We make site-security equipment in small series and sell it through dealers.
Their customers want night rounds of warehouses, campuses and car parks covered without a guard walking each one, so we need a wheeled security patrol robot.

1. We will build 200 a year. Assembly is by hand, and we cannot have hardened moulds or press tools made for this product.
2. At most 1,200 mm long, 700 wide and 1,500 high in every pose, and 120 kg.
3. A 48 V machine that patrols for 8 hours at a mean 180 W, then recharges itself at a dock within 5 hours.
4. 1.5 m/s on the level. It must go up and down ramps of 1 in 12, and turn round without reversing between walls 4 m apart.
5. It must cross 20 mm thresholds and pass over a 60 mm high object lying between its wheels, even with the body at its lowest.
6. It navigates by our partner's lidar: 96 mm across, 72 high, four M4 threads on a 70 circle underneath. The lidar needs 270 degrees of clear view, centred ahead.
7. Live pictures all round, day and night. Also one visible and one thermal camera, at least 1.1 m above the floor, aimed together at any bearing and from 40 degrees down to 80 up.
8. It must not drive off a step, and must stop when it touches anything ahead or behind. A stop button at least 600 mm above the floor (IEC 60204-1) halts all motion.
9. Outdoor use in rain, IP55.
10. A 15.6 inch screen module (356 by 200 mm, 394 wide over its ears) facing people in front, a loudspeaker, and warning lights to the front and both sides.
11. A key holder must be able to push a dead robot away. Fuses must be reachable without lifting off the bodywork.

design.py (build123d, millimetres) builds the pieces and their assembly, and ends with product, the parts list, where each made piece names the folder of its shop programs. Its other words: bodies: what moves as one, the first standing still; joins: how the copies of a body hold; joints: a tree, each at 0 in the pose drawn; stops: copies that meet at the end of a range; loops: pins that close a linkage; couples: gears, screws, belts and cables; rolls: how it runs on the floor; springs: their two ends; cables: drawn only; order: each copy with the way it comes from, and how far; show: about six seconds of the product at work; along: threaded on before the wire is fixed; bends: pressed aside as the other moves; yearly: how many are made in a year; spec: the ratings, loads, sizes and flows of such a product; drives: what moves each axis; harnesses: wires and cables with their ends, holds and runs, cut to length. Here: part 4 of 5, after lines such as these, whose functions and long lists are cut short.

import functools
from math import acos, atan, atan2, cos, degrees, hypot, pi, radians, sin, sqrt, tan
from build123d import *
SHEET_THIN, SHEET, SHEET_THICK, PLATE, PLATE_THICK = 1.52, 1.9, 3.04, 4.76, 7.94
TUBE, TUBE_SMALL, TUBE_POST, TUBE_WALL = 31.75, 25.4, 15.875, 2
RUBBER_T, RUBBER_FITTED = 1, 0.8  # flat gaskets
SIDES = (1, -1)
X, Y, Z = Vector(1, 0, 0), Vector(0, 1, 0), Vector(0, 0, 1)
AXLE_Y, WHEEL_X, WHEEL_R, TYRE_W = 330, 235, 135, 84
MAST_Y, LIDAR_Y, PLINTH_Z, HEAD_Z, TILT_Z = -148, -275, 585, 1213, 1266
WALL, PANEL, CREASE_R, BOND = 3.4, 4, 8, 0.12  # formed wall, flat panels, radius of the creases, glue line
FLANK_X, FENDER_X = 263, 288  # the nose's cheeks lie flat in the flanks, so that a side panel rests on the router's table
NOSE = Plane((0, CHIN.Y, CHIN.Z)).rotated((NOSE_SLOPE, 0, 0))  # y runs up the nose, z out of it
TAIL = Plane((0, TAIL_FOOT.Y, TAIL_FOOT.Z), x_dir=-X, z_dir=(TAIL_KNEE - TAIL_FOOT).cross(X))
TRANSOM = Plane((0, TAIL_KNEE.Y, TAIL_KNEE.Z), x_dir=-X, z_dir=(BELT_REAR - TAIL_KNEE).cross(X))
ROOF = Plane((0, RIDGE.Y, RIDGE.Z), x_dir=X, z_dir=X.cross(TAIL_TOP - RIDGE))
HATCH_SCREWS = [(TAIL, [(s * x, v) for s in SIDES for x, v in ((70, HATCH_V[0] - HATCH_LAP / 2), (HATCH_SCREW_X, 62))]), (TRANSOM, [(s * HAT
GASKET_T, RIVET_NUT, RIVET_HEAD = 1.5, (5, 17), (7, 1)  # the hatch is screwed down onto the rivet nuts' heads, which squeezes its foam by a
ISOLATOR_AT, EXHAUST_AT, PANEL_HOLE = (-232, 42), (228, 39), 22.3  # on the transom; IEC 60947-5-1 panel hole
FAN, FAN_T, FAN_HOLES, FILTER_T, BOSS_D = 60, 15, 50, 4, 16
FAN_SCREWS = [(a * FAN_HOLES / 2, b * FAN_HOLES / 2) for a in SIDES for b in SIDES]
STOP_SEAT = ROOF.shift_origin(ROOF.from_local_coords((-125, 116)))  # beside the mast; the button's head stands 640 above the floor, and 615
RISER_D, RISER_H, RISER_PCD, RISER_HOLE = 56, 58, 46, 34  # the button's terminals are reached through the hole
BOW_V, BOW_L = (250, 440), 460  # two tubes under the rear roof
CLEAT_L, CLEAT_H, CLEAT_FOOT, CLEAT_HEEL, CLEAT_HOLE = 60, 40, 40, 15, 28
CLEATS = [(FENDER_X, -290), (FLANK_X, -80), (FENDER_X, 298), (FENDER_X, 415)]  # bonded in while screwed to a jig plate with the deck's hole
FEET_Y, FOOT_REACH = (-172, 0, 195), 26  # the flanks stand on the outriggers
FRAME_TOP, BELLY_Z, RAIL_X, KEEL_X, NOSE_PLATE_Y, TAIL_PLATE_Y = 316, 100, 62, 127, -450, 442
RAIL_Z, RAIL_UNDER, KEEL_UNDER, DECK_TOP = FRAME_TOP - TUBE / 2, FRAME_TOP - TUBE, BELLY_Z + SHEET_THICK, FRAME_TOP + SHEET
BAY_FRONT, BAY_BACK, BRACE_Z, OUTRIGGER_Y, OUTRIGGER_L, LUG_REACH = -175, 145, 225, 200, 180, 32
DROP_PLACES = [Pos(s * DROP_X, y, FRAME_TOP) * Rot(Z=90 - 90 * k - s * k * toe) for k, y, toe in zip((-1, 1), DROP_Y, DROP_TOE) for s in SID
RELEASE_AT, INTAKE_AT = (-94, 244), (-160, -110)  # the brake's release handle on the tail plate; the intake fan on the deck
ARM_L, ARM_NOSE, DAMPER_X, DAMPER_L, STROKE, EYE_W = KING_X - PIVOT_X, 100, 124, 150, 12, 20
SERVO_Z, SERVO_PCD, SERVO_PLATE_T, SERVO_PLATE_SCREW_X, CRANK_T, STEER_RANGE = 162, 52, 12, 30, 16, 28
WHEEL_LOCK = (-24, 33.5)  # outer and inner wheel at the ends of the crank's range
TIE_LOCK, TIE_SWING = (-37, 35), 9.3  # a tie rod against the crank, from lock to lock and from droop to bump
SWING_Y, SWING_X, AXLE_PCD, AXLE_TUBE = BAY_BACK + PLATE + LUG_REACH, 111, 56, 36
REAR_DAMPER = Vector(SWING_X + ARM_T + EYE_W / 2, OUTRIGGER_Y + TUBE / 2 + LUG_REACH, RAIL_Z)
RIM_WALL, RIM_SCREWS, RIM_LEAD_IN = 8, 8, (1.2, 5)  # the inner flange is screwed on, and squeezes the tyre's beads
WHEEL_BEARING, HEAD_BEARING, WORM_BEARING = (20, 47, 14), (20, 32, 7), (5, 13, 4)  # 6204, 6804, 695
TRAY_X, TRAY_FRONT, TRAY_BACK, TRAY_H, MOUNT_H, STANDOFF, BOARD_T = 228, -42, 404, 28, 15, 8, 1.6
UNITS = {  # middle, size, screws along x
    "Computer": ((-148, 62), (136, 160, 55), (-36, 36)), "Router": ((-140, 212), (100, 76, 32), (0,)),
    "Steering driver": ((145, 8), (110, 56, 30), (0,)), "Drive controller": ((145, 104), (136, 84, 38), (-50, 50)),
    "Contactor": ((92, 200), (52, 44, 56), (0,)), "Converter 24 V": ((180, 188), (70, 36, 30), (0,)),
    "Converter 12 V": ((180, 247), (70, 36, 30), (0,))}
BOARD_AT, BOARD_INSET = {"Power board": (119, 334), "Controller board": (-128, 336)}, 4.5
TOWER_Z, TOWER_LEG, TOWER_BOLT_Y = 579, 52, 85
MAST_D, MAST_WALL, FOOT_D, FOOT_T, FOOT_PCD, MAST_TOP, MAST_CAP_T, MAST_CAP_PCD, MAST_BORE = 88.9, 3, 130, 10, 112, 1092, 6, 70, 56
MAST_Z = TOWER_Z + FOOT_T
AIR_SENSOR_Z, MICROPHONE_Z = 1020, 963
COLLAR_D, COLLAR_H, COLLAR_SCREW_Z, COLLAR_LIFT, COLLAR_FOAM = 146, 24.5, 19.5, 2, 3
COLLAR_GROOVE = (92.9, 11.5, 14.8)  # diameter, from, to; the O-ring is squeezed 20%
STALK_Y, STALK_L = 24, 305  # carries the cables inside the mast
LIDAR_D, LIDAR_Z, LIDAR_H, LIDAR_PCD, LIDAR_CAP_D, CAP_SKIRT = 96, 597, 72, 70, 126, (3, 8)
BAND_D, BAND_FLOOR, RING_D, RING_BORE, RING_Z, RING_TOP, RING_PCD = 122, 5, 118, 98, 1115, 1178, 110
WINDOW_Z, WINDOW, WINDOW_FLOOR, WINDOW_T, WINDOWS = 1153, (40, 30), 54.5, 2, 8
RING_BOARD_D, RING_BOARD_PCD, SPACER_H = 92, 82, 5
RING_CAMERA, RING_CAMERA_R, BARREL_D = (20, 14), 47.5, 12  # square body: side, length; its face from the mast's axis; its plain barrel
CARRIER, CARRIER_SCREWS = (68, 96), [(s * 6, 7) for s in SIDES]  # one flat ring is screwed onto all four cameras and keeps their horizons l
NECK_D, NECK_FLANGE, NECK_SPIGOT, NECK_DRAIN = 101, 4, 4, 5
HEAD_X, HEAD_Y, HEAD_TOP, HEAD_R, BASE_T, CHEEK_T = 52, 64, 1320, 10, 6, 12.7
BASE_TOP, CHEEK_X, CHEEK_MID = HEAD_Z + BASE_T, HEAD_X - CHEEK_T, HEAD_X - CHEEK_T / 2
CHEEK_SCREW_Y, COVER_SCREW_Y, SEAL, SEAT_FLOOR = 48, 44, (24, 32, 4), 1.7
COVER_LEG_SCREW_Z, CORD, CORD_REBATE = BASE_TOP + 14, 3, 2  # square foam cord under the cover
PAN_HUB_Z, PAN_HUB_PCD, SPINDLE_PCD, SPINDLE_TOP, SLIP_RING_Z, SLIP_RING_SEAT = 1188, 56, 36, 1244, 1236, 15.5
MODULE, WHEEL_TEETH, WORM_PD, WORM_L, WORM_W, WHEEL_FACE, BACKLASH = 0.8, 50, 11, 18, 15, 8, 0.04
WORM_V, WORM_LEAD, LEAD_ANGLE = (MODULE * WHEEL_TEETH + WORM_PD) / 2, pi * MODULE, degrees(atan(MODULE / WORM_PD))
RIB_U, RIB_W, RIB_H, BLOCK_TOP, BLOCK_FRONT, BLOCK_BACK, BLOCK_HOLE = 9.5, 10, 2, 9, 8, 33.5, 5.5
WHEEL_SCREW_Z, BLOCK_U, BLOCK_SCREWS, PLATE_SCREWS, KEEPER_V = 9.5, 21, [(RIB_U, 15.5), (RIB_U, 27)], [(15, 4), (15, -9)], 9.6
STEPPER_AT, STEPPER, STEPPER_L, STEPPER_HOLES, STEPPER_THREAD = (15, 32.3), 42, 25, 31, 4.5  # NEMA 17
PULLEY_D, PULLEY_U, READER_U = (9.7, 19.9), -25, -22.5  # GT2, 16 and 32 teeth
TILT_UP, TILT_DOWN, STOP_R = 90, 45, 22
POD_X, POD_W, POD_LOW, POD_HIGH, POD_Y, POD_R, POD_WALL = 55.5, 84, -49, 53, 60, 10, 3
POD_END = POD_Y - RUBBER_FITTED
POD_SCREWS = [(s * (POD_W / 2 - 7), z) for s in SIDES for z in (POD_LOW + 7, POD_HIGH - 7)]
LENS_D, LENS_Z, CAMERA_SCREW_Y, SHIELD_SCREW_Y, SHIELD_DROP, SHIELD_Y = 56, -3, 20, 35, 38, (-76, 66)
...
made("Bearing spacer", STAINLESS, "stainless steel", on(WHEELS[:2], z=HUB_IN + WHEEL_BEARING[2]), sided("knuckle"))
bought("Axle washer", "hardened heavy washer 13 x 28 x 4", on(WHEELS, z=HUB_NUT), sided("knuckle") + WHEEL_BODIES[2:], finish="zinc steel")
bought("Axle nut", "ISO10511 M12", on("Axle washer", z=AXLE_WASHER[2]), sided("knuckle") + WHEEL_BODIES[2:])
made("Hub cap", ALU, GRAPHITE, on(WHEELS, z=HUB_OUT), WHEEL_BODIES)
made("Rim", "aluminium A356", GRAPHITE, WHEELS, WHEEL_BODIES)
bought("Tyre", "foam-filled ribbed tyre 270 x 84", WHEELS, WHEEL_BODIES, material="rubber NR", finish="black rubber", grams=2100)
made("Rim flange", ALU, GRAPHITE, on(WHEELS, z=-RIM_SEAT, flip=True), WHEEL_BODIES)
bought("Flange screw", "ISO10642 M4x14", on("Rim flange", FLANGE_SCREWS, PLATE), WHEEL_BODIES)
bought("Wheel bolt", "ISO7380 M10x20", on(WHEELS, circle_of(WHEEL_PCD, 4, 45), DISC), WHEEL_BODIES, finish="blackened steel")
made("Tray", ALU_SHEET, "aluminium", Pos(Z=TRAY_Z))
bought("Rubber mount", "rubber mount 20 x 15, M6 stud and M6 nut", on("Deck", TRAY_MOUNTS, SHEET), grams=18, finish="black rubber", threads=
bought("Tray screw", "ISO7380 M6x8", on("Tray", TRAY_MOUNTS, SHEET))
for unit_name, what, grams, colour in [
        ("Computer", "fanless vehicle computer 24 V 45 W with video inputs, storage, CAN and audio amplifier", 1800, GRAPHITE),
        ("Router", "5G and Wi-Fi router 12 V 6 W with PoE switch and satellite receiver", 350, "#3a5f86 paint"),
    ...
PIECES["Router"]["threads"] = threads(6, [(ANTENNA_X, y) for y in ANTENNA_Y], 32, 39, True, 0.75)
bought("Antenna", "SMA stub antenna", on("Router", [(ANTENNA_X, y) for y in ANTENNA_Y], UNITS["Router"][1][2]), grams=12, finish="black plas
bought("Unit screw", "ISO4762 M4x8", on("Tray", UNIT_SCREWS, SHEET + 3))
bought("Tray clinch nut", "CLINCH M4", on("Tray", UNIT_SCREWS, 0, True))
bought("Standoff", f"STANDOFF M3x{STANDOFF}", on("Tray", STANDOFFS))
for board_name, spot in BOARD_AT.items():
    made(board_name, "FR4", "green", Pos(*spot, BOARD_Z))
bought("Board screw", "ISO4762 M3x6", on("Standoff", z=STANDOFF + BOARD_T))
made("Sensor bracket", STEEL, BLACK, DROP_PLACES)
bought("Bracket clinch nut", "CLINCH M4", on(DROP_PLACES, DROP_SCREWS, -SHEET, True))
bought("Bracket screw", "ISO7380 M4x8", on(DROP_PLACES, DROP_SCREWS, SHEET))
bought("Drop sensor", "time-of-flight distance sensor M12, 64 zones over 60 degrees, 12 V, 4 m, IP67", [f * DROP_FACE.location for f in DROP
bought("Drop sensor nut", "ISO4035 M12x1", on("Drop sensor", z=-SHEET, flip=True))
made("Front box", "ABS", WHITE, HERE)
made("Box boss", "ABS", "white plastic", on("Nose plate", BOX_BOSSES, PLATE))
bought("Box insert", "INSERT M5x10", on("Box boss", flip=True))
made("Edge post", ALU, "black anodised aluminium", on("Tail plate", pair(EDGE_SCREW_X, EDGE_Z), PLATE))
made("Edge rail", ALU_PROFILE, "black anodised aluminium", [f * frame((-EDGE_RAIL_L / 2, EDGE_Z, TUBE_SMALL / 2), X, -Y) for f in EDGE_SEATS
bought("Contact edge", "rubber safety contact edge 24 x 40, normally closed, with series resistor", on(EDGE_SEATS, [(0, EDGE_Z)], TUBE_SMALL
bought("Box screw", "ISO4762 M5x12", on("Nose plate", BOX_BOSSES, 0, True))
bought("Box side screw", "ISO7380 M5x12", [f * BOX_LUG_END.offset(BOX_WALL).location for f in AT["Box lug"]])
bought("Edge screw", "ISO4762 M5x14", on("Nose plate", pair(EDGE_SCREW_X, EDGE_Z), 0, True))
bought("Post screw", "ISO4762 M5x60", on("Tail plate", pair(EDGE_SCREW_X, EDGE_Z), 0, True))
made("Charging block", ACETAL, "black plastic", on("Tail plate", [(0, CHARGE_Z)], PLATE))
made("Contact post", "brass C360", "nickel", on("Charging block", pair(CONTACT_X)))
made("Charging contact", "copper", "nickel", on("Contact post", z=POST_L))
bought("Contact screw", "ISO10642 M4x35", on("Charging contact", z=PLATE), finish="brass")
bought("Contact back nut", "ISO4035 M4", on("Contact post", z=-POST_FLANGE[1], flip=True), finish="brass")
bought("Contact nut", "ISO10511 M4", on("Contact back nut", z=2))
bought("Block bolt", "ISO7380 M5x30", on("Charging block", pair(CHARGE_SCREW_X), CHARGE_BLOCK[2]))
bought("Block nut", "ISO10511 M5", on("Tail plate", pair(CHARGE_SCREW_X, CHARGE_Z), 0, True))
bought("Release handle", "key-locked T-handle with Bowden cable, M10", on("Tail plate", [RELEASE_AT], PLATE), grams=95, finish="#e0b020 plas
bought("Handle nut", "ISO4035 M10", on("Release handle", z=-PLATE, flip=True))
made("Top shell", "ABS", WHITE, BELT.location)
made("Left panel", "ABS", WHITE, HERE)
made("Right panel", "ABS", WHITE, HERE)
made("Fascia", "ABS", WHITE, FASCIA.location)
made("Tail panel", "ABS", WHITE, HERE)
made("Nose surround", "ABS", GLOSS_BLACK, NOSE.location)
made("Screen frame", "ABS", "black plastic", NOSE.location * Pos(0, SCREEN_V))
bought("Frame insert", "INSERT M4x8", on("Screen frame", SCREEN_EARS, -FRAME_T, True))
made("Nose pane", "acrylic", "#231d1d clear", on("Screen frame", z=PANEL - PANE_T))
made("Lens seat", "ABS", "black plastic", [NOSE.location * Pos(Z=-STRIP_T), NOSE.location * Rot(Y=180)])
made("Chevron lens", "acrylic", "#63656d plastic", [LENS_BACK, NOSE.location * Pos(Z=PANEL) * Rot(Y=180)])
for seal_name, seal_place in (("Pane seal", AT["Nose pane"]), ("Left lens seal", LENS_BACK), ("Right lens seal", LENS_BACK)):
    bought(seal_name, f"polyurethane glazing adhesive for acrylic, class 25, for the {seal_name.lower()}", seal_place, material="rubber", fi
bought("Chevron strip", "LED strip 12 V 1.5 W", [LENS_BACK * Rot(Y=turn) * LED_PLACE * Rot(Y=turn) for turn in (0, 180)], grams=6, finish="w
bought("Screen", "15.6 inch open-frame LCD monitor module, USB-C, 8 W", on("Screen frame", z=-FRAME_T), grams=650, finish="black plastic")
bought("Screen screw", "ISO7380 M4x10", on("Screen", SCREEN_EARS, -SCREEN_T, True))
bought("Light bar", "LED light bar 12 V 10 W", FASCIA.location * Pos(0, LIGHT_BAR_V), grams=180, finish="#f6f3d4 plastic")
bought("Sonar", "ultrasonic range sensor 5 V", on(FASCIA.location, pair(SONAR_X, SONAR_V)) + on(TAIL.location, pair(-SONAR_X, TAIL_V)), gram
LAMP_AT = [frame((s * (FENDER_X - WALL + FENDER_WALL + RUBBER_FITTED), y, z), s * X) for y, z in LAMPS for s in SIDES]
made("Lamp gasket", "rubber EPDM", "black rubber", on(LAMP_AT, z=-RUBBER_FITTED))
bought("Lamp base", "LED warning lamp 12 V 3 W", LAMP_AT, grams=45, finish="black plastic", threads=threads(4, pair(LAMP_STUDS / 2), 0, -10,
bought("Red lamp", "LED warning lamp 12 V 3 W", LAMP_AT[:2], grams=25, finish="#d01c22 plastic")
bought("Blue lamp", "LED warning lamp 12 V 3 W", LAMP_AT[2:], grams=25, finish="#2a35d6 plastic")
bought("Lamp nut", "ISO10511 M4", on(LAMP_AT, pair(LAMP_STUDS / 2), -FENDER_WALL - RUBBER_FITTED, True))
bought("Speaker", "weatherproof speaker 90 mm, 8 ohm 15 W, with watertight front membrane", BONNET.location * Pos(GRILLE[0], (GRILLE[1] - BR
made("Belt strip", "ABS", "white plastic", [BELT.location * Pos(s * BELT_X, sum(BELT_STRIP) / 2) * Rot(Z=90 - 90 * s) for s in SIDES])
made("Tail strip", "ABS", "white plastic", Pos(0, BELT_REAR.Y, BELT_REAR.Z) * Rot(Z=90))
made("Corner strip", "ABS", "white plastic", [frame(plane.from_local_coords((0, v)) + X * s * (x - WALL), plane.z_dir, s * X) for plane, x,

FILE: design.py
made("Roof bow", ALU_PROFILE, "aluminium", [ROOF.location * frame((-BOW_L / 2, v, -WALL - BOND - TUBE_SMALL / 2), X) for v in BOW_V])
made("Hatch gasket", "foam", "black rubber", HERE)
made("Hatch", ALU_SHEET, WHITE, HERE)
bought("Hatch nut", "closed-end rivet nut M3, flat head", [f for plane, spots in HATCH_SCREWS for f in on(plane.location, spots, PANEL)], finish="aluminium", threads=threads(3, CENTRE, -6, 2 - RIVET_NUT[1]))
bought("Hatch screw", "ISO7380 M3x16", on("Hatch nut", z=RIVET_HEAD[1] + SHEET_THICK))
# Air comes in through the deck ahead of the computer and leaves through the transom behind it; each fan is bolted to its guard, and the filter's cover snaps off from outside.
bought("Fan guard", "guard of a 60 mm filter set", on("Deck", [INTAKE_AT], -FILTER_T, True) + on(TRANSOM.location, [EXHAUST_AT], PANEL + FILTER_T), material="PA6", finish="black plastic")
bought("Fan filter", "snap-on filter 60 mm with water-repellent mesh, IP55", on("Fan guard"), material="PA6", grams=6, finish="black plastic")
bought("Fan", "fan 60 mm 12 V 2.5 W, IP55", on("Deck", [INTAKE_AT], SHEET, True) + on(TRANSOM.location, [EXHAUST_AT], -FAN_T, True), grams=45, finish="black plastic")
bought("Fan screw", "ISO10642 M4x30", on("Fan guard", FAN_SCREWS))
bought("Fan nut", "ISO10511 M4", [f for guard, wall in zip(AT["Fan guard"], (SHEET, PANEL)) for f in on(guard, FAN_SCREWS, -FILTER_T - wall - FAN_T, True)])
made("Stop riser", ALU, "#f2c200 paint", STOP_SEAT.location)  # bedded in sealant
bought("Riser screw", "ISO7380 M4x10", on("Stop riser", circle_of(RISER_PCD, 3), -WALL, True))
bought("Stop button", "emergency stop button 22 mm, two NC contacts, 24 V, IP65", on("Stop riser", z=RISER_H + RUBBER_FITTED), grams=55, finish="#c0281e plastic", threads=threads(22, CENTRE, 0, -40, True, 1))
bought("Isolator", "key battery isolator switch 48 V 50 A, IP65", on(TRANSOM.location, [ISOLATOR_AT], -RUBBER_FITTED), grams=150, finish="black plastic", threads=threads(22, CENTRE, 0, 12, True, 1))
bought("Panel seal", "sealing washer 22 x 30 x 1", on("Stop button", z=-RUBBER_FITTED) + on("Isolator", z=RUBBER_FITTED - RUBBER_T), material="rubber EPDM", finish="black rubber")
bought("Panel nut", "panel nut M22x1", on("Stop button", z=-PANEL - RUBBER_FITTED, flip=True) + on("Isolator", z=PANEL + RUBBER_FITTED), grams=4, finish="black plastic", threads=threads(22, CENTRE, 0, 6, pitch=1))
bought("Deck seal", "self-adhesive EPDM foam seal strip 10 x 5", Pos(Z=FRAME_TOP), material="foam", finish="black rubber")
made("Shell cleat", ALU_SHEET, "aluminium", [Pos(s * (x - WALL), y, DECK_TOP) * Rot(Z=90 - 90 * s) for s in SIDES for x, y in CLEATS])
bought("Cleat clinch nut", "CLINCH M6", on("Shell cleat", [(-CLEAT_HOLE, 0)], SHEET_THICK))
CLEAT_SCREWS = on("Shell cleat", [(-CLEAT_HOLE, 0)], -SHEET, True)
bought("Shell screw", "ISO7380 M6x10", CLEAT_SCREWS[:3] + CLEAT_SCREWS[4:7])
bought("Tail screw", "ISO7380 M6x45", on(CLEAT_SCREWS[3::4], z=TUBE))
made("Shell foot", ALU_SHEET, "aluminium", [Pos(s * (FLANK_X - WALL), y, DECK_TOP) * Rot(Z=90 - 90 * s) for s in SIDES for y in FEET_Y])

# ---------------------------------------------------------------- mast
mast = lambda z: Pos(0, MAST_Y, z)
made("Tower foot", STEEL, BLACK, [Pos(s * RAIL_X, MAST_Y, DECK_TOP) * Rot(Z=90 - 90 * s) for s in SIDES])
made("Tower leg", STEEL, BLACK, on(mast(DECK_TOP + PLATE), corners_of(2 * TOWER_LEG, 2 * TOWER_LEG)))
made("Tower top", STEEL, BLACK, mast(TOWER_Z - PLATE_THICK))
made("Cable stalk", STEEL, BLACK, on(mast(TOWER_Z), [(0, STALK_Y)]))
bought("Tower bolt", "ISO4762 M8x50", on("Tower foot", [(0, s * TOWER_BOLT_Y) for s in SIDES], PLATE))
bought("Tower nut", "ISO10511 M8", on("Tower bolt", z=-PLATE - SHEET - TUBE, flip=True))
made("Lidar pedestal", ALU, WHITE, Pos(0, LIDAR_Y, TOWER_Z))
bought("Pedestal seal", "V-ring seal VA-95, silicone", Pos(0, LIDAR_Y, PLINTH_Z), material="silicone", finish="white rubber")
bought("Lidar", "16-line lidar, PoE 9 W", Pos(0, LIDAR_Y, LIDAR_Z), grams=850, finish=GLOSS_BLACK, threads=threads(4, circle_of(LIDAR_PCD, 4, 45), 0, 10))
bought("Lidar screw", "ISO4762 M4x35", on("Lidar pedestal", circle_of(LIDAR_PCD, 4, 45), -PLATE_THICK, True))
made("Lidar cap", ALU, WHITE, on("Lidar", z=LIDAR_H))
bought("Cap screw", "ISO4026 M3x3", [AT["Lidar cap"][0] * Rot(Z=120 * k) * frame((0, LIDAR_D / 2 + 3, -CAP_SKIRT[1] / 2), Y) for k in range(3)])
made("Mast foot", ALU, WHITE, mast(TOWER_Z))
made("Mast tube", ALU, WHITE, mast(MAST_Z))
made("Mast cap", ALU, WHITE, mast(MAST_TOP))
bought("Mast screw", "ISO7380 M8x20", on("Mast foot", circle_of(FOOT_PCD, 6), FOOT_T))
made("Collar gasket", "foam", "black rubber", mast(PLINTH_Z))
made("Mast collar", ALU, BLUE, mast(PLINTH_Z + COLLAR_LIFT))
bought("Collar seal", "ORING 88x2.5", on("Mast collar", z=sum(COLLAR_GROOVE[1:]) / 2), material="rubber EPDM")
bought("Collar screw", "ISO4026 M4x8", [AT["Mast collar"][0] * Rot(Z=120 * k) * frame((0, MAST_D / 2 + 8, COLLAR_SCREW_Z), Y) for k in range(3)])
for sensor_name, what, height, colour in [("Air sensor", "air temperature and gas sensor 12 V, M12", AIR_SENSOR_Z, "#eadfd2 plastic"), ("Microphone", "weatherproof microphone 12 V, M12", MICROPHONE_Z, "#b9b48c plastic")]:
    bought(sensor_name, what, mast(height) * frame((0, -MAST_D / 2, 0), -Y), grams=35, finish=colour, threads=threads(12, CENTRE, 0, -9, True, 1))
made("Ring band", ALU, BLUE, mast(MAST_TOP))
bought("Band screw", "ISO10642 M5x16", on("Ring band", circle_of(MAST_CAP_PCD, 4), BAND_FLOOR))
made("Ring board", "FR4", "green", on("Ring band", z=BAND_FLOOR + SPACER_H))
made("Camera ring", ALU, WHITE, mast(RING_Z))
bought("Ring screw", "ISO7380 M3x32", on("Ring band", circle_of(RING_PCD, 4, 22.5), -3, True))
LAMP_SEATS = [mast(RING_Z) * p for p in window_places(sqrt(RING_BORE ** 2 / 4 - 9 ** 2))[1::2]]
bought("Ring camera", "night camera module 20 x 20, 12 V 1 W", [mast(RING_Z) * p for p in window_places(RING_CAMERA_R)[::2]], grams=12, finish="black plastic",
       threads=[{"male": False, "d": 3, "pitch": 0.5, "from": CAMERA_TOP.from_local_coords(p), "to": CAMERA_TOP.from_local_coords((*p, -5))} for p in CARRIER_SCREWS])
made("Camera carrier", ALU_SHEET, "aluminium", mast(WINDOW_Z + RING_CAMERA[0] / 2))
bought("Carrier screw", "ISO7380 M3x6", on([f * CAMERA_TOP.location for f in AT["Ring camera"]], CARRIER_SCREWS, SHEET))
bought("Infrared lamp", "infrared LED module 12 V 1 W", LAMP_SEATS, grams=10, finish="black plastic", threads=threads(12, CENTRE, 0, 5.2, True, 0.5))
made("Ring window", "acrylic", GLOSS_BLACK, [mast(RING_Z) * p for p in window_places(WINDOW_FLOOR)])
made("Neck", ALU, WHITE, mast(RING_TOP))
bought("Neck screw", "ISO10642 M3x10", on("Neck", circle_of(RING_PCD, 4, 22.5), NECK_FLANGE))

# ---------------------------------------------------------------- head
TILT = mast(TILT_Z)
GEARS = [mast(BASE_TOP), TILT * frame((CHEEK_X, 0, 0), -X, -Z)]  # the two drives: z along the wheel's axis, y toward the worm
WORMS = [g * Pos(0, WORM_V, WORM_W) * Plane.YZ.location for g in GEARS]
AXLES, WORM_BODIES, MOTOR_BODIES, HALVES = ["chassis", "pods"], ["pan worm", "tilt worm"], ["pan motor", "tilt motor"], [TILT, TILT * Rot(Z=180)]
made("Pan spindle", STAINLESS, "stainless steel", on("Neck", z=-NECK_SPIGOT))
bought("Spindle screw", "ISO4762 M4x16", on("Pan spindle", circle_of(SPINDLE_PCD, 3), -5, True))
SLIP_RING = "capsule slip ring 12.5 mm for 100 Mbit Ethernet and video, 12 circuits in twisted pairs, 2 A"
bought("Slip ring", SLIP_RING, mast(SLIP_RING_Z), grams=8, finish="black plastic")
bought("Slip ring rotor", SLIP_RING, mast(SLIP_RING_Z), "head", grams=4, finish="black plastic")
made("Head base", ALU, WHITE, mast(HEAD_Z), "head")
made("Pan hub", ALU, "black anodised aluminium", mast(HEAD_Z), "head")
bought("Hub screw", "ISO10642 M4x12", on("Head base", circle_of(PAN_HUB_PCD, 4, 45), BASE_T), "head")
CHEEKS = [f * frame((CHEEK_X, 0, 0), X) for f in HALVES]
made("Drive cheek", ALU, WHITE, CHEEKS[0], "head")
made("Stop cheek", ALU, WHITE, CHEEKS[1], "head")
bought("Cheek screw", "ISO10642 M4x14", on("Head base", corners_of(2 * CHEEK_MID, 2 * CHEEK_SCREW_Y), 0, True), "head")
SEATS = [mast(BASE_TOP - SEAT_FLOOR - HEAD_BEARING[2]), mast(PAN_HUB_Z + SEAL[2] + HEAD_BEARING[2]) * Rot(X=180), *on(CHEEKS, z=SEAT_FLOOR)]
bearing("Head bearing", 6804, SEATS, "head", AXLES)
made("Pan spacer", STAINLESS, "stainless steel", mast(PAN_SPACER_Z))
bought("Lip seal", "shaft lip seal 24 x 32 x 4, NBR", on(SEATS[1:], z=HEAD_BEARING[2] + SEAL[2], flip=True), "head", material="rubber NBR", finish="black rubber")
HUB_SEATS = [g * Pos(Z=play - SEAT_FLOOR) for g, play in zip(GEARS, (0, TILT_HUB_PLAY))]
made("Worm wheel", "phosphor bronze", "bronze", [f * Rot(Z=12 * 360 / WHEEL_TEETH + play * WHEEL_TWIST) for f, play in zip(HUB_SEATS, (0, TILT_HUB_PLAY))], AXLES)
made("Clutch hub", STAINLESS, "stainless steel", [f * Rot(Z=turn) for f, turn in zip(HUB_SEATS, (90, 0))], AXLES)
bought("Clutch ring", "light tolerance ring 28 x 8, slips at 4 Nm", on("Clutch hub", z=WHEEL_LOW), AXLES, grams=1, finish="stainless steel")
bought("Circlip", "circlip DIN 471 26 x 1.2", on(HUB_SEATS, z=WHEEL_HIGH), AXLES, material="spring steel", finish="blackened steel", flexible=True)
bought("Spindle circlip", "circlip DIN 471 20 x 1.2", on("Pan spindle", z=SPINDLE_GROOVE[1]), material="spring steel", finish="blackened steel", flexible=True)
cone_screws("Hub set screw", 6, [f * frame((0, 0, WHEEL_SCREW_Z), way, Z) for f in AT["Clutch hub"] for way in HUB_SCREW_WAYS], AXLES)
bought("Encoder ring", "magnetic encoder ring 30 x 36", on("Clutch hub", z=2.4), AXLES, grams=6, finish="blackened steel")
bought("Encoder reader", "magnetic encoder read head 3.3 V", on(GEARS, [(READER_U, 0)]), "head", grams=3, finish="black plastic")
bought("Reader screw", "ISO7380 M3x10", on(GEARS, READER_SCREWS, 5), "head")
made("Worm block", ALU, "aluminium", on(GEARS, [(0, WORM_V)], WORM_W), "head")
bought("Block washer", "ISO7089 M4", on("Worm block", BLOCK_SCREWS, BLOCK_TOP), "head")
bought("Block screw", "ISO4762 M4x30", on("Block washer", z=WASHER[4][2]), "head")
made("Worm", "case-hardening steel 16MnCr5", "steel", WORMS, WORM_BODIES)
bearing("Worm bearing", 695, [w * Rot(X=90 - 90 * k) * Pos(Z=BLOCK_U - WORM_BEARING[2]) for w in WORMS for k in SIDES], "head", WORM_BODIES)
bought("Keeper screw", "ISO7380 M4x6", on(WORMS, [(KEEPER_V, 0)], BLOCK_U), "head")
made("Motor plate", ALU_SHEET, "aluminium", on(WORMS, z=-BLOCK_U - SHEET_THICK), "head")
bought("Plate screw", "ISO7380 M3x8", on("Motor plate", PLATE_SCREWS, 0, True), "head")
bought("Stepper screw", "ISO7380 M3x6", on("Motor plate", STEPPER_SCREWS, 0, True), "head")
STEPPER_NAME = "stepper motor NEMA 17 x 25, 24 V 0.7 A, 0.13 Nm"
bought("Stepper", STEPPER_NAME, on(WORMS, [STEPPER_AT], -BLOCK_U, True), "head", grams=165, finish=BLACK, threads=threads(3, corners_of(STEPPER_HOLES, STEPPER_HOLES), 0, -STEPPER_THREAD))
bought("Stepper shaft", STEPPER_NAME, on("Stepper"), MOTOR_BODIES, grams=5, finish="steel")
PULLEY_THREAD = [{"male": False, "d": 3, "pitch": 0.5, "from": [6, 0, 10.5], "to": [2, 0, 10.5]}]
bought("Motor pulley", "GT2 pulley 16 teeth, bore 5", on(WORMS, [STEPPER_AT], PULLEY_U, True), MOTOR_BODIES, grams=4, finish="aluminium", threads=PULLEY_THREAD)
bought("Worm pulley", "GT2 pulley 32 teeth, bore 5", on(WORMS, CENTRE, PULLEY_U, True), WORM_BODIES, grams=9, finish="aluminium", threads=PULLEY_THREAD)
bought("Pulley set screw", "ISO4026 M3x3", [f * frame((5.5, 0, 10.5), X) for f in AT["Motor pulley"] + AT["Worm pulley"]], MOTOR_BODIES + WORM_BODIES)
bought("Belt", "toothed belt GT2 120 x 6", on(WORMS, z=PULLEY_U - 7), "head", material="rubber CR", finish="black rubber")
made("Head board", "FR4", "green", frame((CHEEK_X - SPACER_H, MAST_Y + HEAD_BOARD_AT[0], HEAD_BOARD_AT[1]), -X, -Y), "head")
SPACERS = on("Ring board", circle_of(RING_BOARD_PCD, 4, 22.5), -SPACER_H) + on("Head board", board_holes("Head board"), -SPACER_H)
bought("Board spacer", "nylon spacer 3.2 x 6 x 5", SPACERS, ["chassis", "head"], material="PA6", finish="white plastic")
bought("Spacer screw", "ISO4762 M3x10", on(SPACERS, z=SPACER_H + BOARD_T), ["chassis", "head"])
bought("Head seal", "self-adhesive EPDM foam seal cord 3 x 3", TILT, "head", material="foam", finish="black rubber")
made("Head cover", ALU_SHEET, WHITE, mast(HEAD_TOP), "head")
bought("Cover screw", "ISO7380 M3x8", on("Head cover", corners_of(2 * CHEEK_MID, 2 * COVER_SCREW_Y), SHEET_THIN)
       + on([mast(COVER_LEG_SCREW_Z) * frame((0, s * HEAD_Y, 0), s * Y) for s in SIDES], pair(CHEEK_MID), SHEET_THIN), "head")
made("Tilt shaft", STAINLESS, "stainless steel", TILT * frame((0, 0, 0), X), "pods")
made("Tilt spacer", "stainless steel 304", "stainless steel", HALVES[0] * frame((TILT_BEARING_X, 0, 0), X), "pods")
bought("Wave washer", "wave spring washer 20.4 x 23.8 x 0.3, free height 2.4, 30 N at 1.5", HALVES[1] * frame((TILT_BEARING_X + TILT_GAP / 2, 0, 0), X), "pods",
       material="stainless spring steel 301", finish="stainless steel", flexible=True)

made("Pod hub", ALU, "aluminium", [f * frame((POD_HUB_X, 0, 0), X) for f in HALVES], "pods")
bought("Pod screw", "ISO10642 M4x10", on("Pod hub", POD_HUB_SCREWS, POD_X - POD_HUB_X, True), "pods")
cone_screws("Pod set screw", 16, [f * frame((0, 0, sum(POD_HUB_FLANGE) / 2), s * X) for f in AT["Pod hub"] for s in SIDES], "pods")
bought("Stop pin", "ISO8734 5x18", on(AT["Pod hub"][1], [(0, -STOP_R)], POD_HUB_FLANGE[1] - 18), "pods", material="bearing steel 100Cr6", finish="steel")
bought("Hub plug", "ISO8734 5x10", on(AT["Pod hub"][0], [(0, -STOP_R)], POD_HUB_FLANGE[1] - 10), "pods", material="bearing steel 100Cr6", finish="steel")  # shuts the pin's seat in the other hub
made("Pod body", ALU_PROFILE, WHITE, [f * frame((POD_X + POD_W / 2, 0, 0), -Y) for f in HALVES], "pods")
PODS = [TILT * frame((s * (POD_X + POD_W / 2), 0, 0), -Y) for s in SIDES]
made("Pod front", ALU, WHITE, on(PODS, z=POD_Y), "pods")
made("Pod back", ALU, WHITE, [f * Rot(Y=180) * Pos(Z=POD_Y) for f in PODS], "pods")
made("Pod gasket", "silicone", "white rubber", on(AT["Pod front"] + AT["Pod back"], z=POD_END - POD_Y), "pods")
bought("End screw", "ISO10642 M3x10", on(AT["Pod front"] + AT["Pod back"], POD_SCREWS, PLATE), "pods")
bought("Glass window", "coated glass window 56 x 4", on(PODS[0], [(0, LENS_Z)], POD_Y), "pods", material="glass", finish="#141213 clear")
bought("Germanium window", "germanium window 56 x 4", on(PODS[1], [(0, LENS_Z)], POD_Y), "pods", grams=52, finish=GLOSS_BLACK)  # polished germanium: black to the eye, clear to the thermal camera
bought("Zoom camera", "network zoom camera 12 V 4 W", on(PODS[0], [(0, LENS_Z)]), "pods", grams=260, finish="black plastic")
bought("Thermal camera", "thermal camera core 12 V 2 W", on(PODS[1], [(0, LENS_Z)]), "pods", grams=160, finish="black plastic")
for camera_name in ("Zoom camera", "Thermal camera"):
    PIECES[camera_name]["threads"] = [{"male": False, "d": 3, "pitch": 0.5, "from": [0, POD_LOW + POD_WALL - LENS_Z, s * CAMERA_SCREW_Y], "to": [0, POD_LOW + POD_WALL - LENS_Z + 8, s * CAMERA_SCREW_Y]} for s in SIDES]
bought("Camera screw", "ISO7380 M3x8", [f * frame((0, POD_LOW, s * CAMERA_SCREW_Y), -Y) for f in PODS for s in SIDES], "pods")
made("Sun shield", ALU_SHEET, WHITE, on(TILT, pair(POD_X + POD_W / 2), POD_HIGH), "pods")
bought("Shield screw", "ISO7380 M3x6", on("Sun shield", [(0, s * SHIELD_SCREW_Y) for s in SIDES], SHEET_THIN), "pods")


# ================================================================ joins
# Screws in tapped holes go in with a locking and sealing compound. The machined faces of mast, ring and head, and the pods' hubs, are put together with flange sealant.
def copies(name, *numbers):
    return [f"{name}-{k}" for k in numbers or range(1, len(AT[name]) + 1)]


def join(kind, pieces, hosts):
    """Joins copies to their hosts; the longer list is shared out along the shorter."""
    a, b = (copies(v) if isinstance(v, str) else v for v in (pieces, hosts))
    count = max(len(a), len(b))
    return [[a[k * len(a) // count], b[k * len(b) // count], kind] for k in range(count)]


SIDE_PANELS, KNUCKLES = ["Left panel-1", "Right panel-1"], ["Left knuckle-1", "Right knuckle-1"]
LENS_SEALS = ["Left lens seal-1", "Right lens seal-1"]
WELDS = [  # MIG fillets; TIG on the mast, where the cap's seam is dressed flush before coating
    *[("Top rail", [plate]) for plate in copies("Axle bulkhead") + copies("Bay bulkhead") + ["Nose plate-1", "Tail plate-1"]],
    *[("Keel rail", [plate]) for plate in copies("Bay bulkhead")],
    ("Nose brace", "Nose plate"), ("Nose brace", ["Axle bulkhead-1"]), ("Bay brace", ["Axle bulkhead-2"]), ("Bay brace", ["Bay bulkhead-1"]),
    ("Outrigger", "Top rail"), ("Damper ear", "Top rail"), (copies("Lug", 1, 2), ["Bay bulkhead-2"]), (copies("Lug", 3, 4, 5, 6), copies("Outrigger", 3, 6)),
    ("Guard leg", copies("Outrigger", 1, 3, 4, 6)), ("Guard post", copies("Outrigger", 2, 5)), ("Guard leg", "Guard rail"), ("Guard post", "Guard rail"),
    ("Guard gusset", "Guard leg"), ("Guard gusset", copies("Outrigger", 1, 3, 4, 6)), ("Tail outrigger", "Top rail"), (copies("Deck sleeve", 9, 10), "Tail outrigger"), ("Box lug", "Nose plate"),
    (copies("Deck sleeve", 1, 4, 5, 8), "Top rail"), (copies("Deck sleeve", 2, 3, 6, 7), copies("Outrigger", 1, 3, 4, 6)), ("Tower sleeve", "Top rail"), ("Keel sleeve", "Keel rail"),
    ("Tower leg", "Tower foot"), ("Tower leg", "Tower top"), ("Cable stalk", "Tower top"), ("Mast foot", "Mast tube"), ("Mast cap", "Mast tube")]
PRESSED = [
    ("Deck clinch nut", "Deck"), ("Strap clinch nut", "Belly plate"), ("Tray clinch nut", "Tray"), ("Standoff", "Tray"), ("Cleat clinch nut", "Shell cleat"), ("Contact post", "Charging block"),
    ("Tyre", "Rim"), ("Box insert", "Box boss"), ("Frame insert", "Screen frame"),  # the inserts are melted in
    ("Small bung", copies("Grommet", 1)), ("Large bung", copies("Grommet", 2, 3, 4, 5)), (copies("Pivot bush")[:8], "Wishbone"), (copies("Pivot bush", 9, 10), "Trailing arm"),
    ("Ball joint", "Wishbone"), ("Wheel bearing outer", "Front hub"), ("Hub cap", copies("Front hub") + copies("Rear hub")),
    ("Pedestal seal", "Lidar pedestal"),  # stretched onto it
    ("Clutch ring", "Clutch hub"), ("Clutch ring", "Worm wheel"),  # these two grip up to 4 Nm and slip beyond
    ("Head bearing outer", ["Pan hub-1", "Pan hub-1", "Drive cheek-1", "Stop cheek-1"]), ("Lip seal", ["Pan hub-1", "Drive cheek-1", "Stop cheek-1"]), ("Stop pin", ["Pod hub-2"]), ("Hub plug", ["Pod hub-1"])]
BONDED = [  # methacrylate on the shell, polyurethane on the nose's glazing, silicone on windows and lamps, retaining compound on stub axles and small bearings; seals and pads are self-adhesive
    *[(SIDE_PANELS, name) for name in ("Top shell", "Fascia", "Tail panel", "Nose surround", "Shell cleat", "Shell foot", "Belt strip")],
    *[(name, "Top shell") for name in ("Nose surround", "Belt strip", "Tail strip", "Roof bow")], ("Corner strip", SIDE_PANELS * 3), ("Corner strip", ["Fascia-1", "Tail panel-1", "Tail panel-1"]),
    ("Tail strip", "Tail panel"), ("Nose surround", "Fascia"), ("Deck seal", SIDE_PANELS), ("Head seal", "Head base"), ("Collar gasket", "Mast collar"),
    (copies("Red lamp") + copies("Blue lamp"), "Lamp base"), ("Lamp gasket", SIDE_PANELS * 2), ("Worm bearing outer", "Worm block"), ("Worm bearing inner", "Worm"),
    ("Screen frame", "Nose surround"), ("Lens seat", "Nose surround"), *[("Pane seal", name) for name in ("Nose pane", "Screen frame", "Nose surround")],
    *[(LENS_SEALS, name) for name in ("Chevron lens", "Lens seat", "Nose surround")], ("Chevron strip", "Chevron lens"), ("Light bar", "Fascia"),
    ("Sonar", ["Fascia-1", "Tail panel-1"]), ("Speaker", "Top shell"), ("Box boss", "Front box"), ("Contact edge", "Edge rail"), ("Battery pad", "Belly plate"),
    ("Stub axle", KNUCKLES), ("Ring window", "Camera ring"), (["Glass window-1", "Germanium window-1"], "Pod front"), ("Encoder ring", "Clutch hub"), ("Slip ring", "Pan spindle")]
JOINS = [j for kind, rows in (("weld", WELDS), ("press", PRESSED), ("glue", BONDED), ("snap", [("Grommet", "Deck"), ("Circlip", "Clutch hub"), ("Spindle circlip", "Pan spindle"), ("Fan filter", "Fan guard")]), ("crimp", [("Hatch nut", "Tail panel"), ("Hood nut", "Deck")]))
         for row in rows for j in join(kind, *row)]


# ================================================================ joints
def joint(name, kind, base, at, axis, span=None, moves=None):
    return {"name": name, "type": kind, "on": base, "moves": moves or name, "at": at, "axis": axis, **({"range": span} if span else {})}


def swing(pivot, top, bottom):
    """How far an arm turns, in droop and in bump, until its damper reaches the end of its stroke."""
    a, b = (top - pivot).length, (bottom - pivot).length
    angle = lambda length: degrees(acos((a * a + b * b - length * length) / (2 * a * b)))
    return [round(angle(DAMPER_L) - angle(DAMPER_L + s * STROKE), 2) for s in SIDES]


def z_of(place):
    return place.z_axis.direction


FRONT_SWING = swing(AT["Wishbone"][1].position, EYES[0].position, EYES[4].position)
REAR_SWING = swing(Vector(REAR_DAMPER.X, SWING_Y, WHEEL_R), EYES[2].position, EYES[6].position)
JOINTS = [joint("steering", "hinge", "chassis", (0, -AXLE_Y, SERVO_Z), Z, [-STEER_RANGE, STEER_RANGE], "crank"),
          joint("rear suspension", "hinge", "chassis", (0, SWING_Y, WHEEL_R), X, REAR_SWING, "swing arm"),
          joint("pan", "hinge", "chassis", mast(HEAD_Z).position, Z, moves="head"),
          joint("tilt", "hinge", "head", TILT.position, -X, [-TILT_DOWN, TILT_UP], "pods")]
LOOPS, STOPS, SPRINGS, COUPLES = [], [], [], []

for k, (side, s) in enumerate(zip(LR, SIDES)):
    lower, upper = 2 * k, 2 * k + 1
    JOINTS += [joint(f"{side} suspension", "hinge", "chassis", AT["Wishbone"][upper].position, -s * Y, FRONT_SWING, ARMS[upper]),
               joint(ARMS[lower], "hinge", "chassis", AT["Wishbone"][lower].position, -s * Y, FRONT_SWING),
               joint(f"{side} king pin", "ball", ARMS[upper], KING_BALLS[upper].position, Z, {"tilt": FRONT_SWING, "lean": [0, 0], "turn": sorted(s * lock for lock in WHEEL_LOCK)}, f"{side} knuckle"),
               joint(f"{side} tie rod", "ball", "crank", TIES[k][0], Z, {"tilt": [-TIE_SWING, TIE_SWING], "lean": [-TIE_SWING, TIE_SWING], "turn": sorted(s * lock for lock in TIE_LOCK)}),
               joint(f"{side} front wheel", "hinge", f"{side} knuckle", WHEELS[k].position, X),
               joint(f"{side} rear wheel", "hinge", "swing arm", WHEELS[2 + k].position, X)]
    STOPS += [{"joint": ARMS[lower], "at": end, "between": [f"Damper rod-{k + 1}", f"Damper body-{k + 1}"]} for end in FRONT_SWING]
    LOOPS += [{"between": [ARMS[lower], f"{side} knuckle"], "type": "ball", "at": KING_BALLS[lower].position, "axis": Z},
              {"between": [f"{side} tie rod", f"{side} knuckle"], "type": "ball", "at": TIES[k][1], "axis": Z}]
for k, (arm, hinge, span) in enumerate([(f"{side} upper arm", f"{side} suspension", FRONT_SWING) for side in LR] + [("swing arm", "rear suspension", REAR_SWING)] * 2):
    JOINTS += [joint(CYLINDERS[k], "hinge", "chassis", EYES[k].position, z_of(EYES[k])), joint(PISTONS[k], "slide", CYLINDERS[k], EYES[k].position - Z * 62, Z)]
    LOOPS += [{"between": [PISTONS[k], arm], "at": EYES[4 + k].position, "axis": z_of(EYES[k])}]
    STOPS += [{"joint": hinge, "at": end, "between": [f"Damper rod-{k + 1}", f"Damper body-{k + 1}"]} for end in span]
    SPRINGS += [{"copy": f"Coil spring-{k + 1}", "from": [PISTONS[k], AT["Coil spring"][k].position], "to": [CYLINDERS[k], AT["Preload ring"][k].position]}]
for k, (axis_name, sense) in enumerate((("pan", -1), ("tilt", 1))):
    JOINTS += [joint(WORM_BODIES[k], "hinge", "head", WORMS[k].position, z_of(WORMS[k])), joint(MOTOR_BODIES[k], "hinge", "head", AT["Stepper"][k].position, z_of(WORMS[k]))]
    COUPLES += [{"follows": WORM_BODIES[k], "drive": axis_name, "ratio": sense * WHEEL_TEETH, "between": [f"Worm-{k + 1}", f"Worm wheel-{k + 1}"]},
                {"follows": MOTOR_BODIES[k], "drive": WORM_BODIES[k], "between": [f"Motor pulley-{k + 1}", f"Worm pulley-{k + 1}"], "belt": f"Belt-{k + 1}"}]


# ================================================================ order of assembly
# Service: the main fuses and the shell's plugs lie behind the hatch, the pack's own fuse behind the left guard. With its eight screws out and collar and lidar cap loose, the shell slides 330 up the mast and bares the tray.
# With the guard rails on stands, battery, steering servo and rear axle come out downward. The filters snap off their guards from outside, and the fans stay bolted.
# With the shell raised, two screws free each damper hood and four the screen. Under the head's cover, two screws free each worm drive, whose belt is set on the bench.
def put(name, way, travel, *numbers):
    """Copies, or a group, that come from one side."""
    return [{"put": name if isinstance(name, list) else [name] if name[0] == "@" else copies(name, *numbers), "from": way, "travel": travel}]


def fit(name, *numbers, travel=20, back=False, then=None):
    """Copies that come along their own z, such as screws and nuts; then gives, for a copy's place, a further move into the open."""
    size, ways = PIECES[name].get("bought", "").split(), {}
    if size and size[0] in ("ISO4762", "ISO7380", "ISO10642", "ISO4026", "ISO4027"):
        travel = int(size[1].split("x")[1]) + 2
    if then:
        return [{"put": [copy], "path": [z_of(place) * travel, then(place.position)]} for copy, place in zip(copies(name), AT[name]) if copy in copies(name, *numbers)]
    for k in numbers or range(1, len(AT[name]) + 1):
        ways.setdefault(tuple(round(v, 5) + 0.0 for v in z_of(AT[name][k - 1]) * (-1 if back else 1)), []).append(k)
    return [step for way, ks in ways.items() for step in put(name, way, travel, *ks)]


def laid(copy):
    """A belt, O-ring or seal strip that is bent or stretched into its place"""
    return [{"put": [copy], "in_place": "wound"}]


def gunned(*beads):
    return [{"put": [bead], "in_place": "poured"} for bead in beads]


def outward(spot):
    return X * (260 if spot.X > 0 else -260)


def downward(spot):
    return Z * (250 - spot.Z)


def fit_bearing(name, k):
    return put([f"{name} outer-{k}", f"{name} inner-{k}"], z_of(AT[f"{name} outer"][k - 1]), 35)


def group(name, first, *steps):
    return [{"group": name, "steps": [{"put": first if isinstance(first, list) else [first]}, *[s for step in steps for s in step]]}]


def share(k, count):
    """The numbers of the copies that belong to the k-th host."""
    return range((k - 1) * count + 1, k * count + 1)


def rod_end(k):
    return group(f"rod end {k}", [f"Rod end-{k}", f"Rod end ball-{k}"], put("Jam nut", BALLS[k - 1].x_axis.direction, 35, k))


def screw_in(k):
    return put(f"@rod end {k}", -BALLS[k - 1].x_axis.direction, 30)


def shim(*numbers):
    return put("Fork shim", SHIM_WAYS[numbers[0] - 1], 35, *numbers)


def fix_fan(k, **way):
    return fit("Fan guard", k) + fit("Fan screw", *share(k, 4)) + fit("Fan nut", *share(k, 4), **way) + fit("Fan filter", k)


def frame_steps():
    steps = [{"put": ["Top rail-1"]}] + put("Axle bulkhead", -Z, 20) + put("Bay bulkhead", -Z, 20) + put("Top rail", Z, 20, 2) + put("Keel rail", -Z, 40)
    steps += put("Nose plate", -Y, 20) + put("Tail plate", Y, 20) + put("Damper ear", Z, 20)
    for k, s in enumerate(SIDES, 1):
        steps += put("Nose brace", s * X, 80, k) + put("Bay brace", s * X, 90, k) + put("Outrigger", s * X, 20, *share(k, 3)) + put("Tail outrigger", s * X, 20, k)
    steps += put("Deck sleeve", Z, 40) + put("Tower sleeve", Z, 40) + put("Keel sleeve", -Z, 35)
    return steps + put("Lug", Y, 20) + put("Guard leg", -Z, 20) + put("Guard post", -Z, 20) + put("Guard rail", -Z, 30) + put("Guard gusset", Z, 40) + put("Box lug", -Y, 20) + stick_mounts("Nose plate", "Tail plate")


def running_gear_steps():
    steps = group("servo", "Servo plate-1", put(["Steering gearhead-1", "Steering motor-1", "Steering shaft-1"], Z, 50), fit("Servo screw"), put("Steering crank", -Z, 25), fit("Crank washer"), fit("Crank screw"))
    steps += put("@servo", -Z, 220) + fit("Servo plate screw") + shim(7, 8) + fit("Edge post")
    for k, way in enumerate((-Y, Y), 1):
        steps += group(f"edge {k}", f"Edge rail-{k}", put("Contact edge", way, 20, k)) + put(f"@edge {k}", way, 40)
    steps += fit("Edge screw") + fit("Post screw")
    for k in range(1, 5):
        steps += group(f"damper {k}", [f"Damper body-{k}", f"Damper rod-{k}", f"Bump stop-{k}"], put("Coil spring", Z, 140, k), put("Preload ring", Z, 65, k), fit("Eye sleeve", k, k + 4, travel=25))
        steps += (put(f"@damper {k}", X * SIDES[k - 1], 60) if k < 3 else put(f"@damper {k}", -Z, 40)) + fit("Top eye bolt", k) + shim(k + 8) + fit("Eye nut", k)
    for k in (2, 1, 4, 3):
        steps += group(f"wishbone {k}", f"Wishbone-{k}", fit("Pivot bush", *share(k, 2)), fit("Wishbone pin", k, travel=90), put([f"Ball joint-{k}", f"Joint ball-{k}"], z_of(KING_BALLS[k - 1]), 25))
        steps += [{"put": [f"@wishbone {k}"], "path": [Z * -30, X * (120 if k < 3 else -120)]}] + fit("Pivot screw", k, k + 6) + shim(k)
    steps += group("rear axle", ["Transaxle-1", "Drive motor-1", "Motor brake-1", "Freewheel switch-1", "Motor encoder-1", *copies("Half shaft")], put("Trailing arm", X, 170, 1), put("Trailing arm", -X, 170, 2),
                   fit("Axle screw"), fit("Pivot bush", 9, 10), put("Swing pin", X, 270), stick_mounts("Drive motor"))
    steps += put("@rear axle", -Z, 170) + fit("Pivot screw", 5, 6) + shim(5, 6)
    for k, s in enumerate(SIDES, 1):
        steps += group(f"knuckle {k}", KNUCKLES[k - 1], fit("Stub axle", k, travel=35)) + put(f"@knuckle {k}", s * X, 50) + fit("King bolt", k) + fit("King nut", k)
        steps += rod_end(2 * k - 1) + rod_end(2 * k) + group(f"tie rod {k}", f"Tie rod-{k}", screw_in(2 * k - 1), screw_in(2 * k))
        steps += [{"put": [f"@tie rod {k}"], "path": [Z * 5, s * X * 220]}] + fit("Tie screw", *share(k, 2))
        steps += fit("Front eye bolt", k) + fit("Eye nut", k + 4, travel=13) + fit("Eye washer", k) + fit("Rear eye screw", k)
        steps += group(f"front hub {k}", f"Front hub-{k}", fit_bearing("Wheel bearing", 2 * k - 1), fit("Bearing spacer", k, travel=50), fit_bearing("Wheel bearing", 2 * k))
        steps += put(f"@front hub {k}", s * X, 70)
    return steps + fit("Rear hub", travel=70) + fit("Axle washer", travel=25) + fit("Axle nut", travel=25) + fit("Hub cap")


def equipment_steps():
    steps = group("deck", "Deck-1", fit("Deck clinch nut"), fit("Hood nut"), fit("Grommet"), put("Fan", Z, 20, 1), fix_fan(1)) + put("@deck", Z, 50) + fit("Deck bolt") + fit("Deck nut", travel=30, then=lambda p: Y * (45 if p.Y == -OUTRIGGER_Y else -45 if p.Y == OUTRIGGER_Y else 0) + outward(p) * 0.15)
    for k, place in enumerate(DROP_PLACES, 1):
        steps += group(f"drop sensor {k}", f"Sensor bracket-{k}", fit("Bracket clinch nut", *share(k, 2), travel=6, then=lambda p: place.y_axis.direction * -30), fit("Drop sensor", k, travel=25), fit("Drop sensor nut", k, travel=25))
        steps += put(f"@drop sensor {k}", place.y_axis.direction, 50) + fit("Bracket screw", *share(k, 2))
    steps += fit("Hood gasket", travel=40) + fit("Damper hood", travel=40) + fit("Hood screw")
    steps += group("tower", "Tower top-1", put("Tower leg", -Z, 20), put("Tower foot", -Z, 20), fit("Cable stalk")) + put("@tower", Z, 20) + fit("Tower bolt") + fit("Tower nut")
    steps += fit("Lidar pedestal") + fit("Lidar") + fit("Lidar screw")
    steps += group("battery", "Belly plate-1", fit("Strap clinch nut"), fit("Battery pad"), fit("Battery"), put("Battery strap", Z, 170), fit("Strap screw"))
    steps += put("@battery", -Z, 180) + fit("Belly bolt") + fit("Belly nut", travel=80, then=lambda p: outward(p) * 0.25)
    steps += group("tray", "Tray-1", fit("Tray clinch nut"), put("Standoff", -Z, 12), *[fit(name, travel=40) for name in UNITS], fit("Unit screw"), fit("Antenna"),
                   *[fit(name, travel=40) for name in BOARD_AT], fit("Board screw"))
    steps += fit("Rubber mount") + put("@tray", Z, 40) + fit("Tray screw")
    steps += group("front box", "Front box-1", put("Box boss", Y, 40), fit("Box insert")) + put("@front box", -Y, 30) + fit("Box screw") + fit("Box side screw")
    steps += group("charging block", "Charging block-1", fit("Contact post", back=True), fit("Charging contact"), fit("Contact screw"), fit("Contact back nut"), fit("Contact nut"))
    return steps + stick_mounts("Tray", "Deck", "Tower leg", "Cable stalk") + put("@charging block", Y, 20) + fit("Block bolt") + fit("Block nut") + fit("Release handle", travel=35) + fit("Handle nut", travel=30)


def shell_steps():
    lamps = [put([f"Lamp base-{k}", lens], z_of(LAMP_AT[k - 1]), 15) for k, lens in enumerate(copies("Red lamp") + copies("Blue lamp"), 1)]
    steps = [step for k in range(1, 9) for step in group(f"cleat {k}", f"Shell cleat-{k}", fit("Cleat clinch nut", k))]
    steps += group("stop button", "Stop riser-1", fit("Panel seal", 1), fit("Stop button", travel=45), fit("Panel nut", 1, travel=RISER_H + 12))
    steps += group("nose", "Screen frame-1", fit("Frame insert"), fit("Nose surround"), put("Lens seat", -NOSE.z_dir, 20), gunned("Pane seal-1"), fit("Nose pane"), fit("Screen", back=True), fit("Screen screw"))
    steps += group("shell", "Top shell-1", put("Roof bow", -Z, 120), put("Belt strip", -Z, 40), put("Tail strip", -Z, 40), put("Left panel", X, 40), put("Right panel", -X, 40), fit("Corner strip"),
                   put("@nose", NOSE.z_dir, 40), fit("Fascia"), put("Tail panel", Y, 40), put("Shell foot", -X, 30, 1, 2, 3), put("Shell foot", X, 30, 4, 5, 6),
                   *[put(f"@cleat {k}", -X if k < 5 else X, 30) for k in range(1, 9)], gunned(*LENS_SEALS), put("Chevron lens", NOSE.z_dir, 20),
                   fit("Chevron strip", travel=8, back=True), fit("Light bar", back=True), fit("Sonar", back=True), fit("Speaker", back=True), fit("Lamp gasket"), *lamps, fit("Lamp nut", travel=45, then=downward),
                   fit("Fan", 2, travel=15, then=lambda p: Vector(70, -320) + downward(p)), fix_fan(2, travel=10, then=lambda p: Vector(70, -320) + downward(p)),
                   put("@stop button", ROOF.z_dir, 20), fit("Riser screw"), laid("Panel seal-2"),
                   fit("Isolator", travel=-32, then=lambda p: Vector(-70, -320) + downward(p)), fit("Panel nut", 2, travel=30),
                   stick_mounts("Screen", "Nose surround", "Left panel", "Right panel", "Top shell", "Tail panel", then=lambda p: Z * 250 - p), laid("Deck seal-1"), fit("Hatch nut"))
    return steps


def closing_steps():
    steps = group("mast", "Mast tube-1", put("Mast foot", -Z, 15), put("Mast cap", Z, 15)) + put("@mast", Z, 600)
    steps += fit("Mast screw") + fit("Small bung") + fit("Large bung", travel=30)
    steps += put("@shell", Z, 840) + fit("Shell screw", then=lambda p: Z * -45 - outward(p) * 0.15) + fit("Tail screw")
    for k in range(1, 5):
        steps += group(f"wheel {k}", f"Rim-{k}", fit("Tyre", k, travel=90, back=True), fit("Rim flange", k), fit("Flange screw", *share(k, RIM_SCREWS))) + put(f"@wheel {k}", z_of(WHEELS[k - 1]), 110)
    return steps + fit("Wheel bolt")


def mast_steps():
    steps = group("collar", "Mast collar-1", laid("Collar seal-1"), fit("Collar gasket", back=True)) + put("@collar", Z, 520) + fit("Collar screw")
    steps += fit("Pedestal seal", travel=90) + group("lidar cap", "Lidar cap-1", fit("Cap screw")) + put("@lidar cap", Z, 20) + fit("Air sensor") + fit("Microphone") + fit("Ring band") + fit("Band screw")
    steps += fit("Board spacer", 1, 2, 3, 4) + fit("Ring board") + fit("Spacer screw", 1, 2, 3, 4)
    steps += group("camera ring", "Camera ring-1", fit("Infrared lamp", travel=7, back=True), fit("Ring camera", travel=7, back=True), fit("Camera carrier"), fit("Carrier screw"), fit("Ring window"))
    steps += put("@camera ring", Z, 20) + fit("Ring screw", then=lambda p: Vector(p.X, p.Y - MAST_Y) * 15)
    steps += group("neck", "Neck-1", put("Pan spindle", -Z, 70), fit("Spindle screw"), put(["Slip ring-1", "Slip ring rotor-1"], Z, 30))
    return steps + put("@neck", Z, 20) + fit("Neck screw")


def fit_drive(k, **way):
    """It slides along its rib into mesh."""
    return put(f"@worm drive {k}", GEARS[k - 1].y_axis.direction, 60) + fit("Block washer", *share(k, 2), **way) + fit("Block screw", *share(k, 2), **way)


def head_steps():
    steps = []
    for k in (1, 2):
        steps += group(f"worm wheel {k}", f"Clutch hub-{k}", fit("Encoder ring", k, back=True), fit("Clutch ring", k), fit("Worm wheel", k), fit("Circlip", k))
        steps += group(f"worm drive {k}", f"Worm block-{k}", fit_bearing("Worm bearing", 2 * k - 1), fit("Keeper screw", k), fit("Worm", k, travel=45, back=True), fit_bearing("Worm bearing", 2 * k),
                       fit("Motor plate", k, back=True), put([f"Stepper-{k}", f"Stepper shaft-{k}"], z_of(WORMS[k - 1]), 25), fit("Plate screw", *share(k, 2)), fit("Stepper screw", *share(k, 4)),
                       fit("Motor pulley", k), fit("Worm pulley", k), fit("Pulley set screw", k, k + 2), laid(f"Belt-{k}"))
    steps += group("drive cheek", "Drive cheek-1", fit_bearing("Head bearing", 3), fit("Lip seal", 2, back=True), fit("Encoder reader", 2), fit("Reader screw", 3, 4),
                   fit("Board spacer", 5, 6, 7, 8), fit("Head board"), fit("Spacer screw", 5, 6, 7, 8))
    steps += group("head", "Pan hub-1", fit_bearing("Head bearing", 2), fit("Pan spacer"), fit_bearing("Head bearing", 1), fit("Lip seal", 1, back=True), fit("Head base"), fit("Hub screw"),
                   fit("Encoder reader", 1), fit("Reader screw", 1, 2), put("@worm wheel 1", Z, 20),
                   put("@drive cheek", X, 30), put("Stop cheek", -X, 30), fit("Cheek screw"), fit_bearing("Head bearing", 4), fit("Lip seal", 3, back=True))
    steps += put("@head", Z, 60) + fit("Hub set screw", 1, 2) + fit("Spindle circlip") + [{"put": ["@worm wheel 2"], "path": [X * -10, Z * 80]}] + put("Tilt shaft", -X, 125)
    steps += [{"put": [f"Hub set screw-{k}"], "path": [z_of(AT["Hub set screw"][k - 1]) * 22, Z * 45]} for k in (3, 4)]
    steps += fit_drive(1) + fit_drive(2, then=lambda p: Y * -40)
    for k, (s, camera, window) in enumerate(zip(SIDES, ("Zoom camera", "Thermal camera"), ("Glass window", "Germanium window")), 1):
        steps += group(f"pod {k}", f"Pod body-{k}", [{"put": [f"Pod hub-{k}"], "path": [s * X * 15, Y * 100]}], fit("Pod screw", *share(k, 3)), fit(("Hub plug", "Stop pin")[k - 1], back=True))
        steps += fit(("Tilt spacer", "Wave washer")[k - 1], travel=25) + put(f"@pod {k}", s * X, 30) + fit("Pod set screw", *share(k, 2)) + put(camera, Y, 125) + fit("Camera screw", *share(k, 2))
        steps += group(f"pod front {k}", f"Pod front-{k}", fit(window)) + fit("Pod gasket", k, k + 2) + put(f"@pod front {k}", -Y, 20)
    steps += fit("Pod back") + fit("End screw") + put("Sun shield", Z, 45) + fit("Shield screw") + laid("Head seal-1") + put("Head cover", Z, 115) + fit("Cover screw")
    return steps + put("Hatch gasket", TAIL.z_dir + TRANSOM.z_dir, 20) + put("Hatch", Y, 20) + fit("Hatch screw")


# ================================================================ connectors of the made boards: plug and the nets from pin 1 on
ETHERNET = "TX+ TX- RX+ RX-"
SCREENED = "VIDEO1 VIDEO2 VIDEO3 VIDEO4 THERMAL AUDIO".split()  # each runs down the mast in a coax of its own
SLIP_NETS, MAST_NETS, LINK_NETS = f"+12V STEP24 GND GND CANH CANL {ETHERNET} THERMAL GND", "+12V GND CANH CANL GND STEP24", "SAFE24 MOTOR GND DOCK"
CONNECTORS = {
    "Power board": {
        "J1": ("XT90", "GND VPACK"), "J2": ("XT60", "VMOT VBUS"), "J3": ("XT60", "GND VMOT"), "J4": ("XT30", "GND VSTEER"), "J5": ("VH", "GND VDC24 OUT24 GND"),
        "J6": ("VH", "GND VDC12 OUT12 GND -"), "J7": ("XT60", "GND VDOCK"), "J8": ("VH", "+24V GND"), "J9": ("VH", "+24V GND MAIN12"), "J10": ("XT90", "VPACK VBAT"), "J11": ("XH", LINK_NETS)},
    "Controller board": {
        "J1": ("VH", "+24V GND MAIN12"), "J2": ("XH", "ENGAGED FRONT_CLEAR AUX12 GND DROP1 AUX12 GND DROP2 LAMP12 FAN"), "J3": ("XH", "CANH CANL " * 3 + "FORWARD REVERSE GND"),
        "J4": ("XH", "AUX12 GND SAFE24 COIL MIRROR RELEASED"), "J5": ("VH", "SAFE24 BRAKE AUX12 ENGAGED"), "J6": ("XH", "FRONT_CLEAR ALL_CLEAR AUX12 GND DROP3 AUX12 GND DROP4"), "J7": ("XH", MAST_NETS),
        "J8": ("XH", "LAMP12 BAR " + "LAMP12 CHEVRON " * 2 + "LAMP12 RED " * 2 + "+5V GND SONAR1 +5V GND SONAR2"),
        "J9": ("XH", "LAMP12 BLUE " * 2 + "LAMP12 FAN +5V GND SONAR3 +5V GND SONAR4"), "J10": ("PH", "ALL_CLEAR STOP1 ALL_CLEAR STOP2"), "J11": ("XH", LINK_NETS), "J12": ("PH", "CANH CANL")},
    "Ring board": {
        **{f"J{2 * k - 1}": ("GH", f"RING12 GND VIDEO{k}") for k in range(1, 5)}, **{f"J{2 * k}": ("GH", "RING12 INFRARED") for k in range(1, 5)},
        "J9": ("GH", SLIP_NETS), "J10": ("XH", MAST_NETS), "J11": ("GH", ETHERNET), "J12": ("GH", " ".join(f"{net} GND" for net in SCREENED)),
        "J13": ("GH", "RING12 GND AIR"), "J14": ("PH", "RING12 GND AUDIO")},
    "Head board": {
        "J1": ("GH", SLIP_NETS), "J2": ("PH", "PAN1 PAN2 PAN3 PAN4"), "J3": ("PH", "TILT1 TILT2 TILT3 TILT4"), "J4": ("GH", "+3V3 GND CLOCK PAN_AT"),
        "J5": ("GH", "+3V3 GND CLOCK TILT_AT"), "J6": ("GH", f"POD12 GND {ETHERNET}"), "J7": ("GH", "POD12 GND THERMAL GND -")}}  # the empty fifth way keys J7's 12 V against the 3.3 V encoders' plugs

# free lengths of the harnesses from hold to hold, in the order of their runs
CUT_LENGTHS = {
    "Power loom": [205, 95, 86, 130, 120, 125, 125, 72, 105, 70], "Contactor leads": [190, 235], "24 V converter leads": [170], "12 V converter leads": [145],
    "Front edge lead": [105, 28], "Rear edge lead": [160, 65],
    "Signal loom": [31, 42, 55, 105, 80, 105, 80, 110, 90, 100, 140, 140, 66, 95, 95, 155, 170, 80, 60, 140, 115, 75, 85, 120, 170, 90, 70, 165, 135, 95, 115, 225, 85, 65, 62, 130, 295, 290, 210, 290, 290, 290],
    "Network patch": [145], "Tail loom": [75, 75, 75, 115, 90, 115, 90, 58, 39, 190, 115], "Steering loom": [150, 170, 55, 145, 17, 70, 68],
    "Drive loom": [100, 120, 58, 185, 130, 95, 105, 140, 120], "Computer tails": [67, 90, 135, 120, 80, 70],
    "Nose loom": [70, 130, 115, 60, 175, 145, 120, 140, 90, 160, 125, 111, 120, 145, 145, 90, 195, 80, 215, 120, 225, 105, 185, 210, 260, 230],
    "Transom loom": [90, 75, 70, 225, 145, 165, 90, 75, 70, 85, 235, 175], "Isolator leads": [240], "Air sensor lead": [150], "Microphone lead": [205], "Ring lead 1": [50],
    "Ring lead 2": [50], "Ring lead 3": [50], "Ring lead 4": [50], "Ring lead 5": [50], "Ring lead 6": [50], "Ring lead 7": [50], "Ring lead 8": [50], "Slip ring tails": [250],
    "Slip ring leads": [65], "Pan motor leads": [33], "Tilt motor leads": [70], "Pan encoder lead": [85, 110], "Tilt encoder lead": [50], "Pod loom": [145, 130, 85, 25, 26]}


# ================================================================ wiring
ENDS, HOLDS, MOUNTS, HARNESSES = {}, {}, [], []
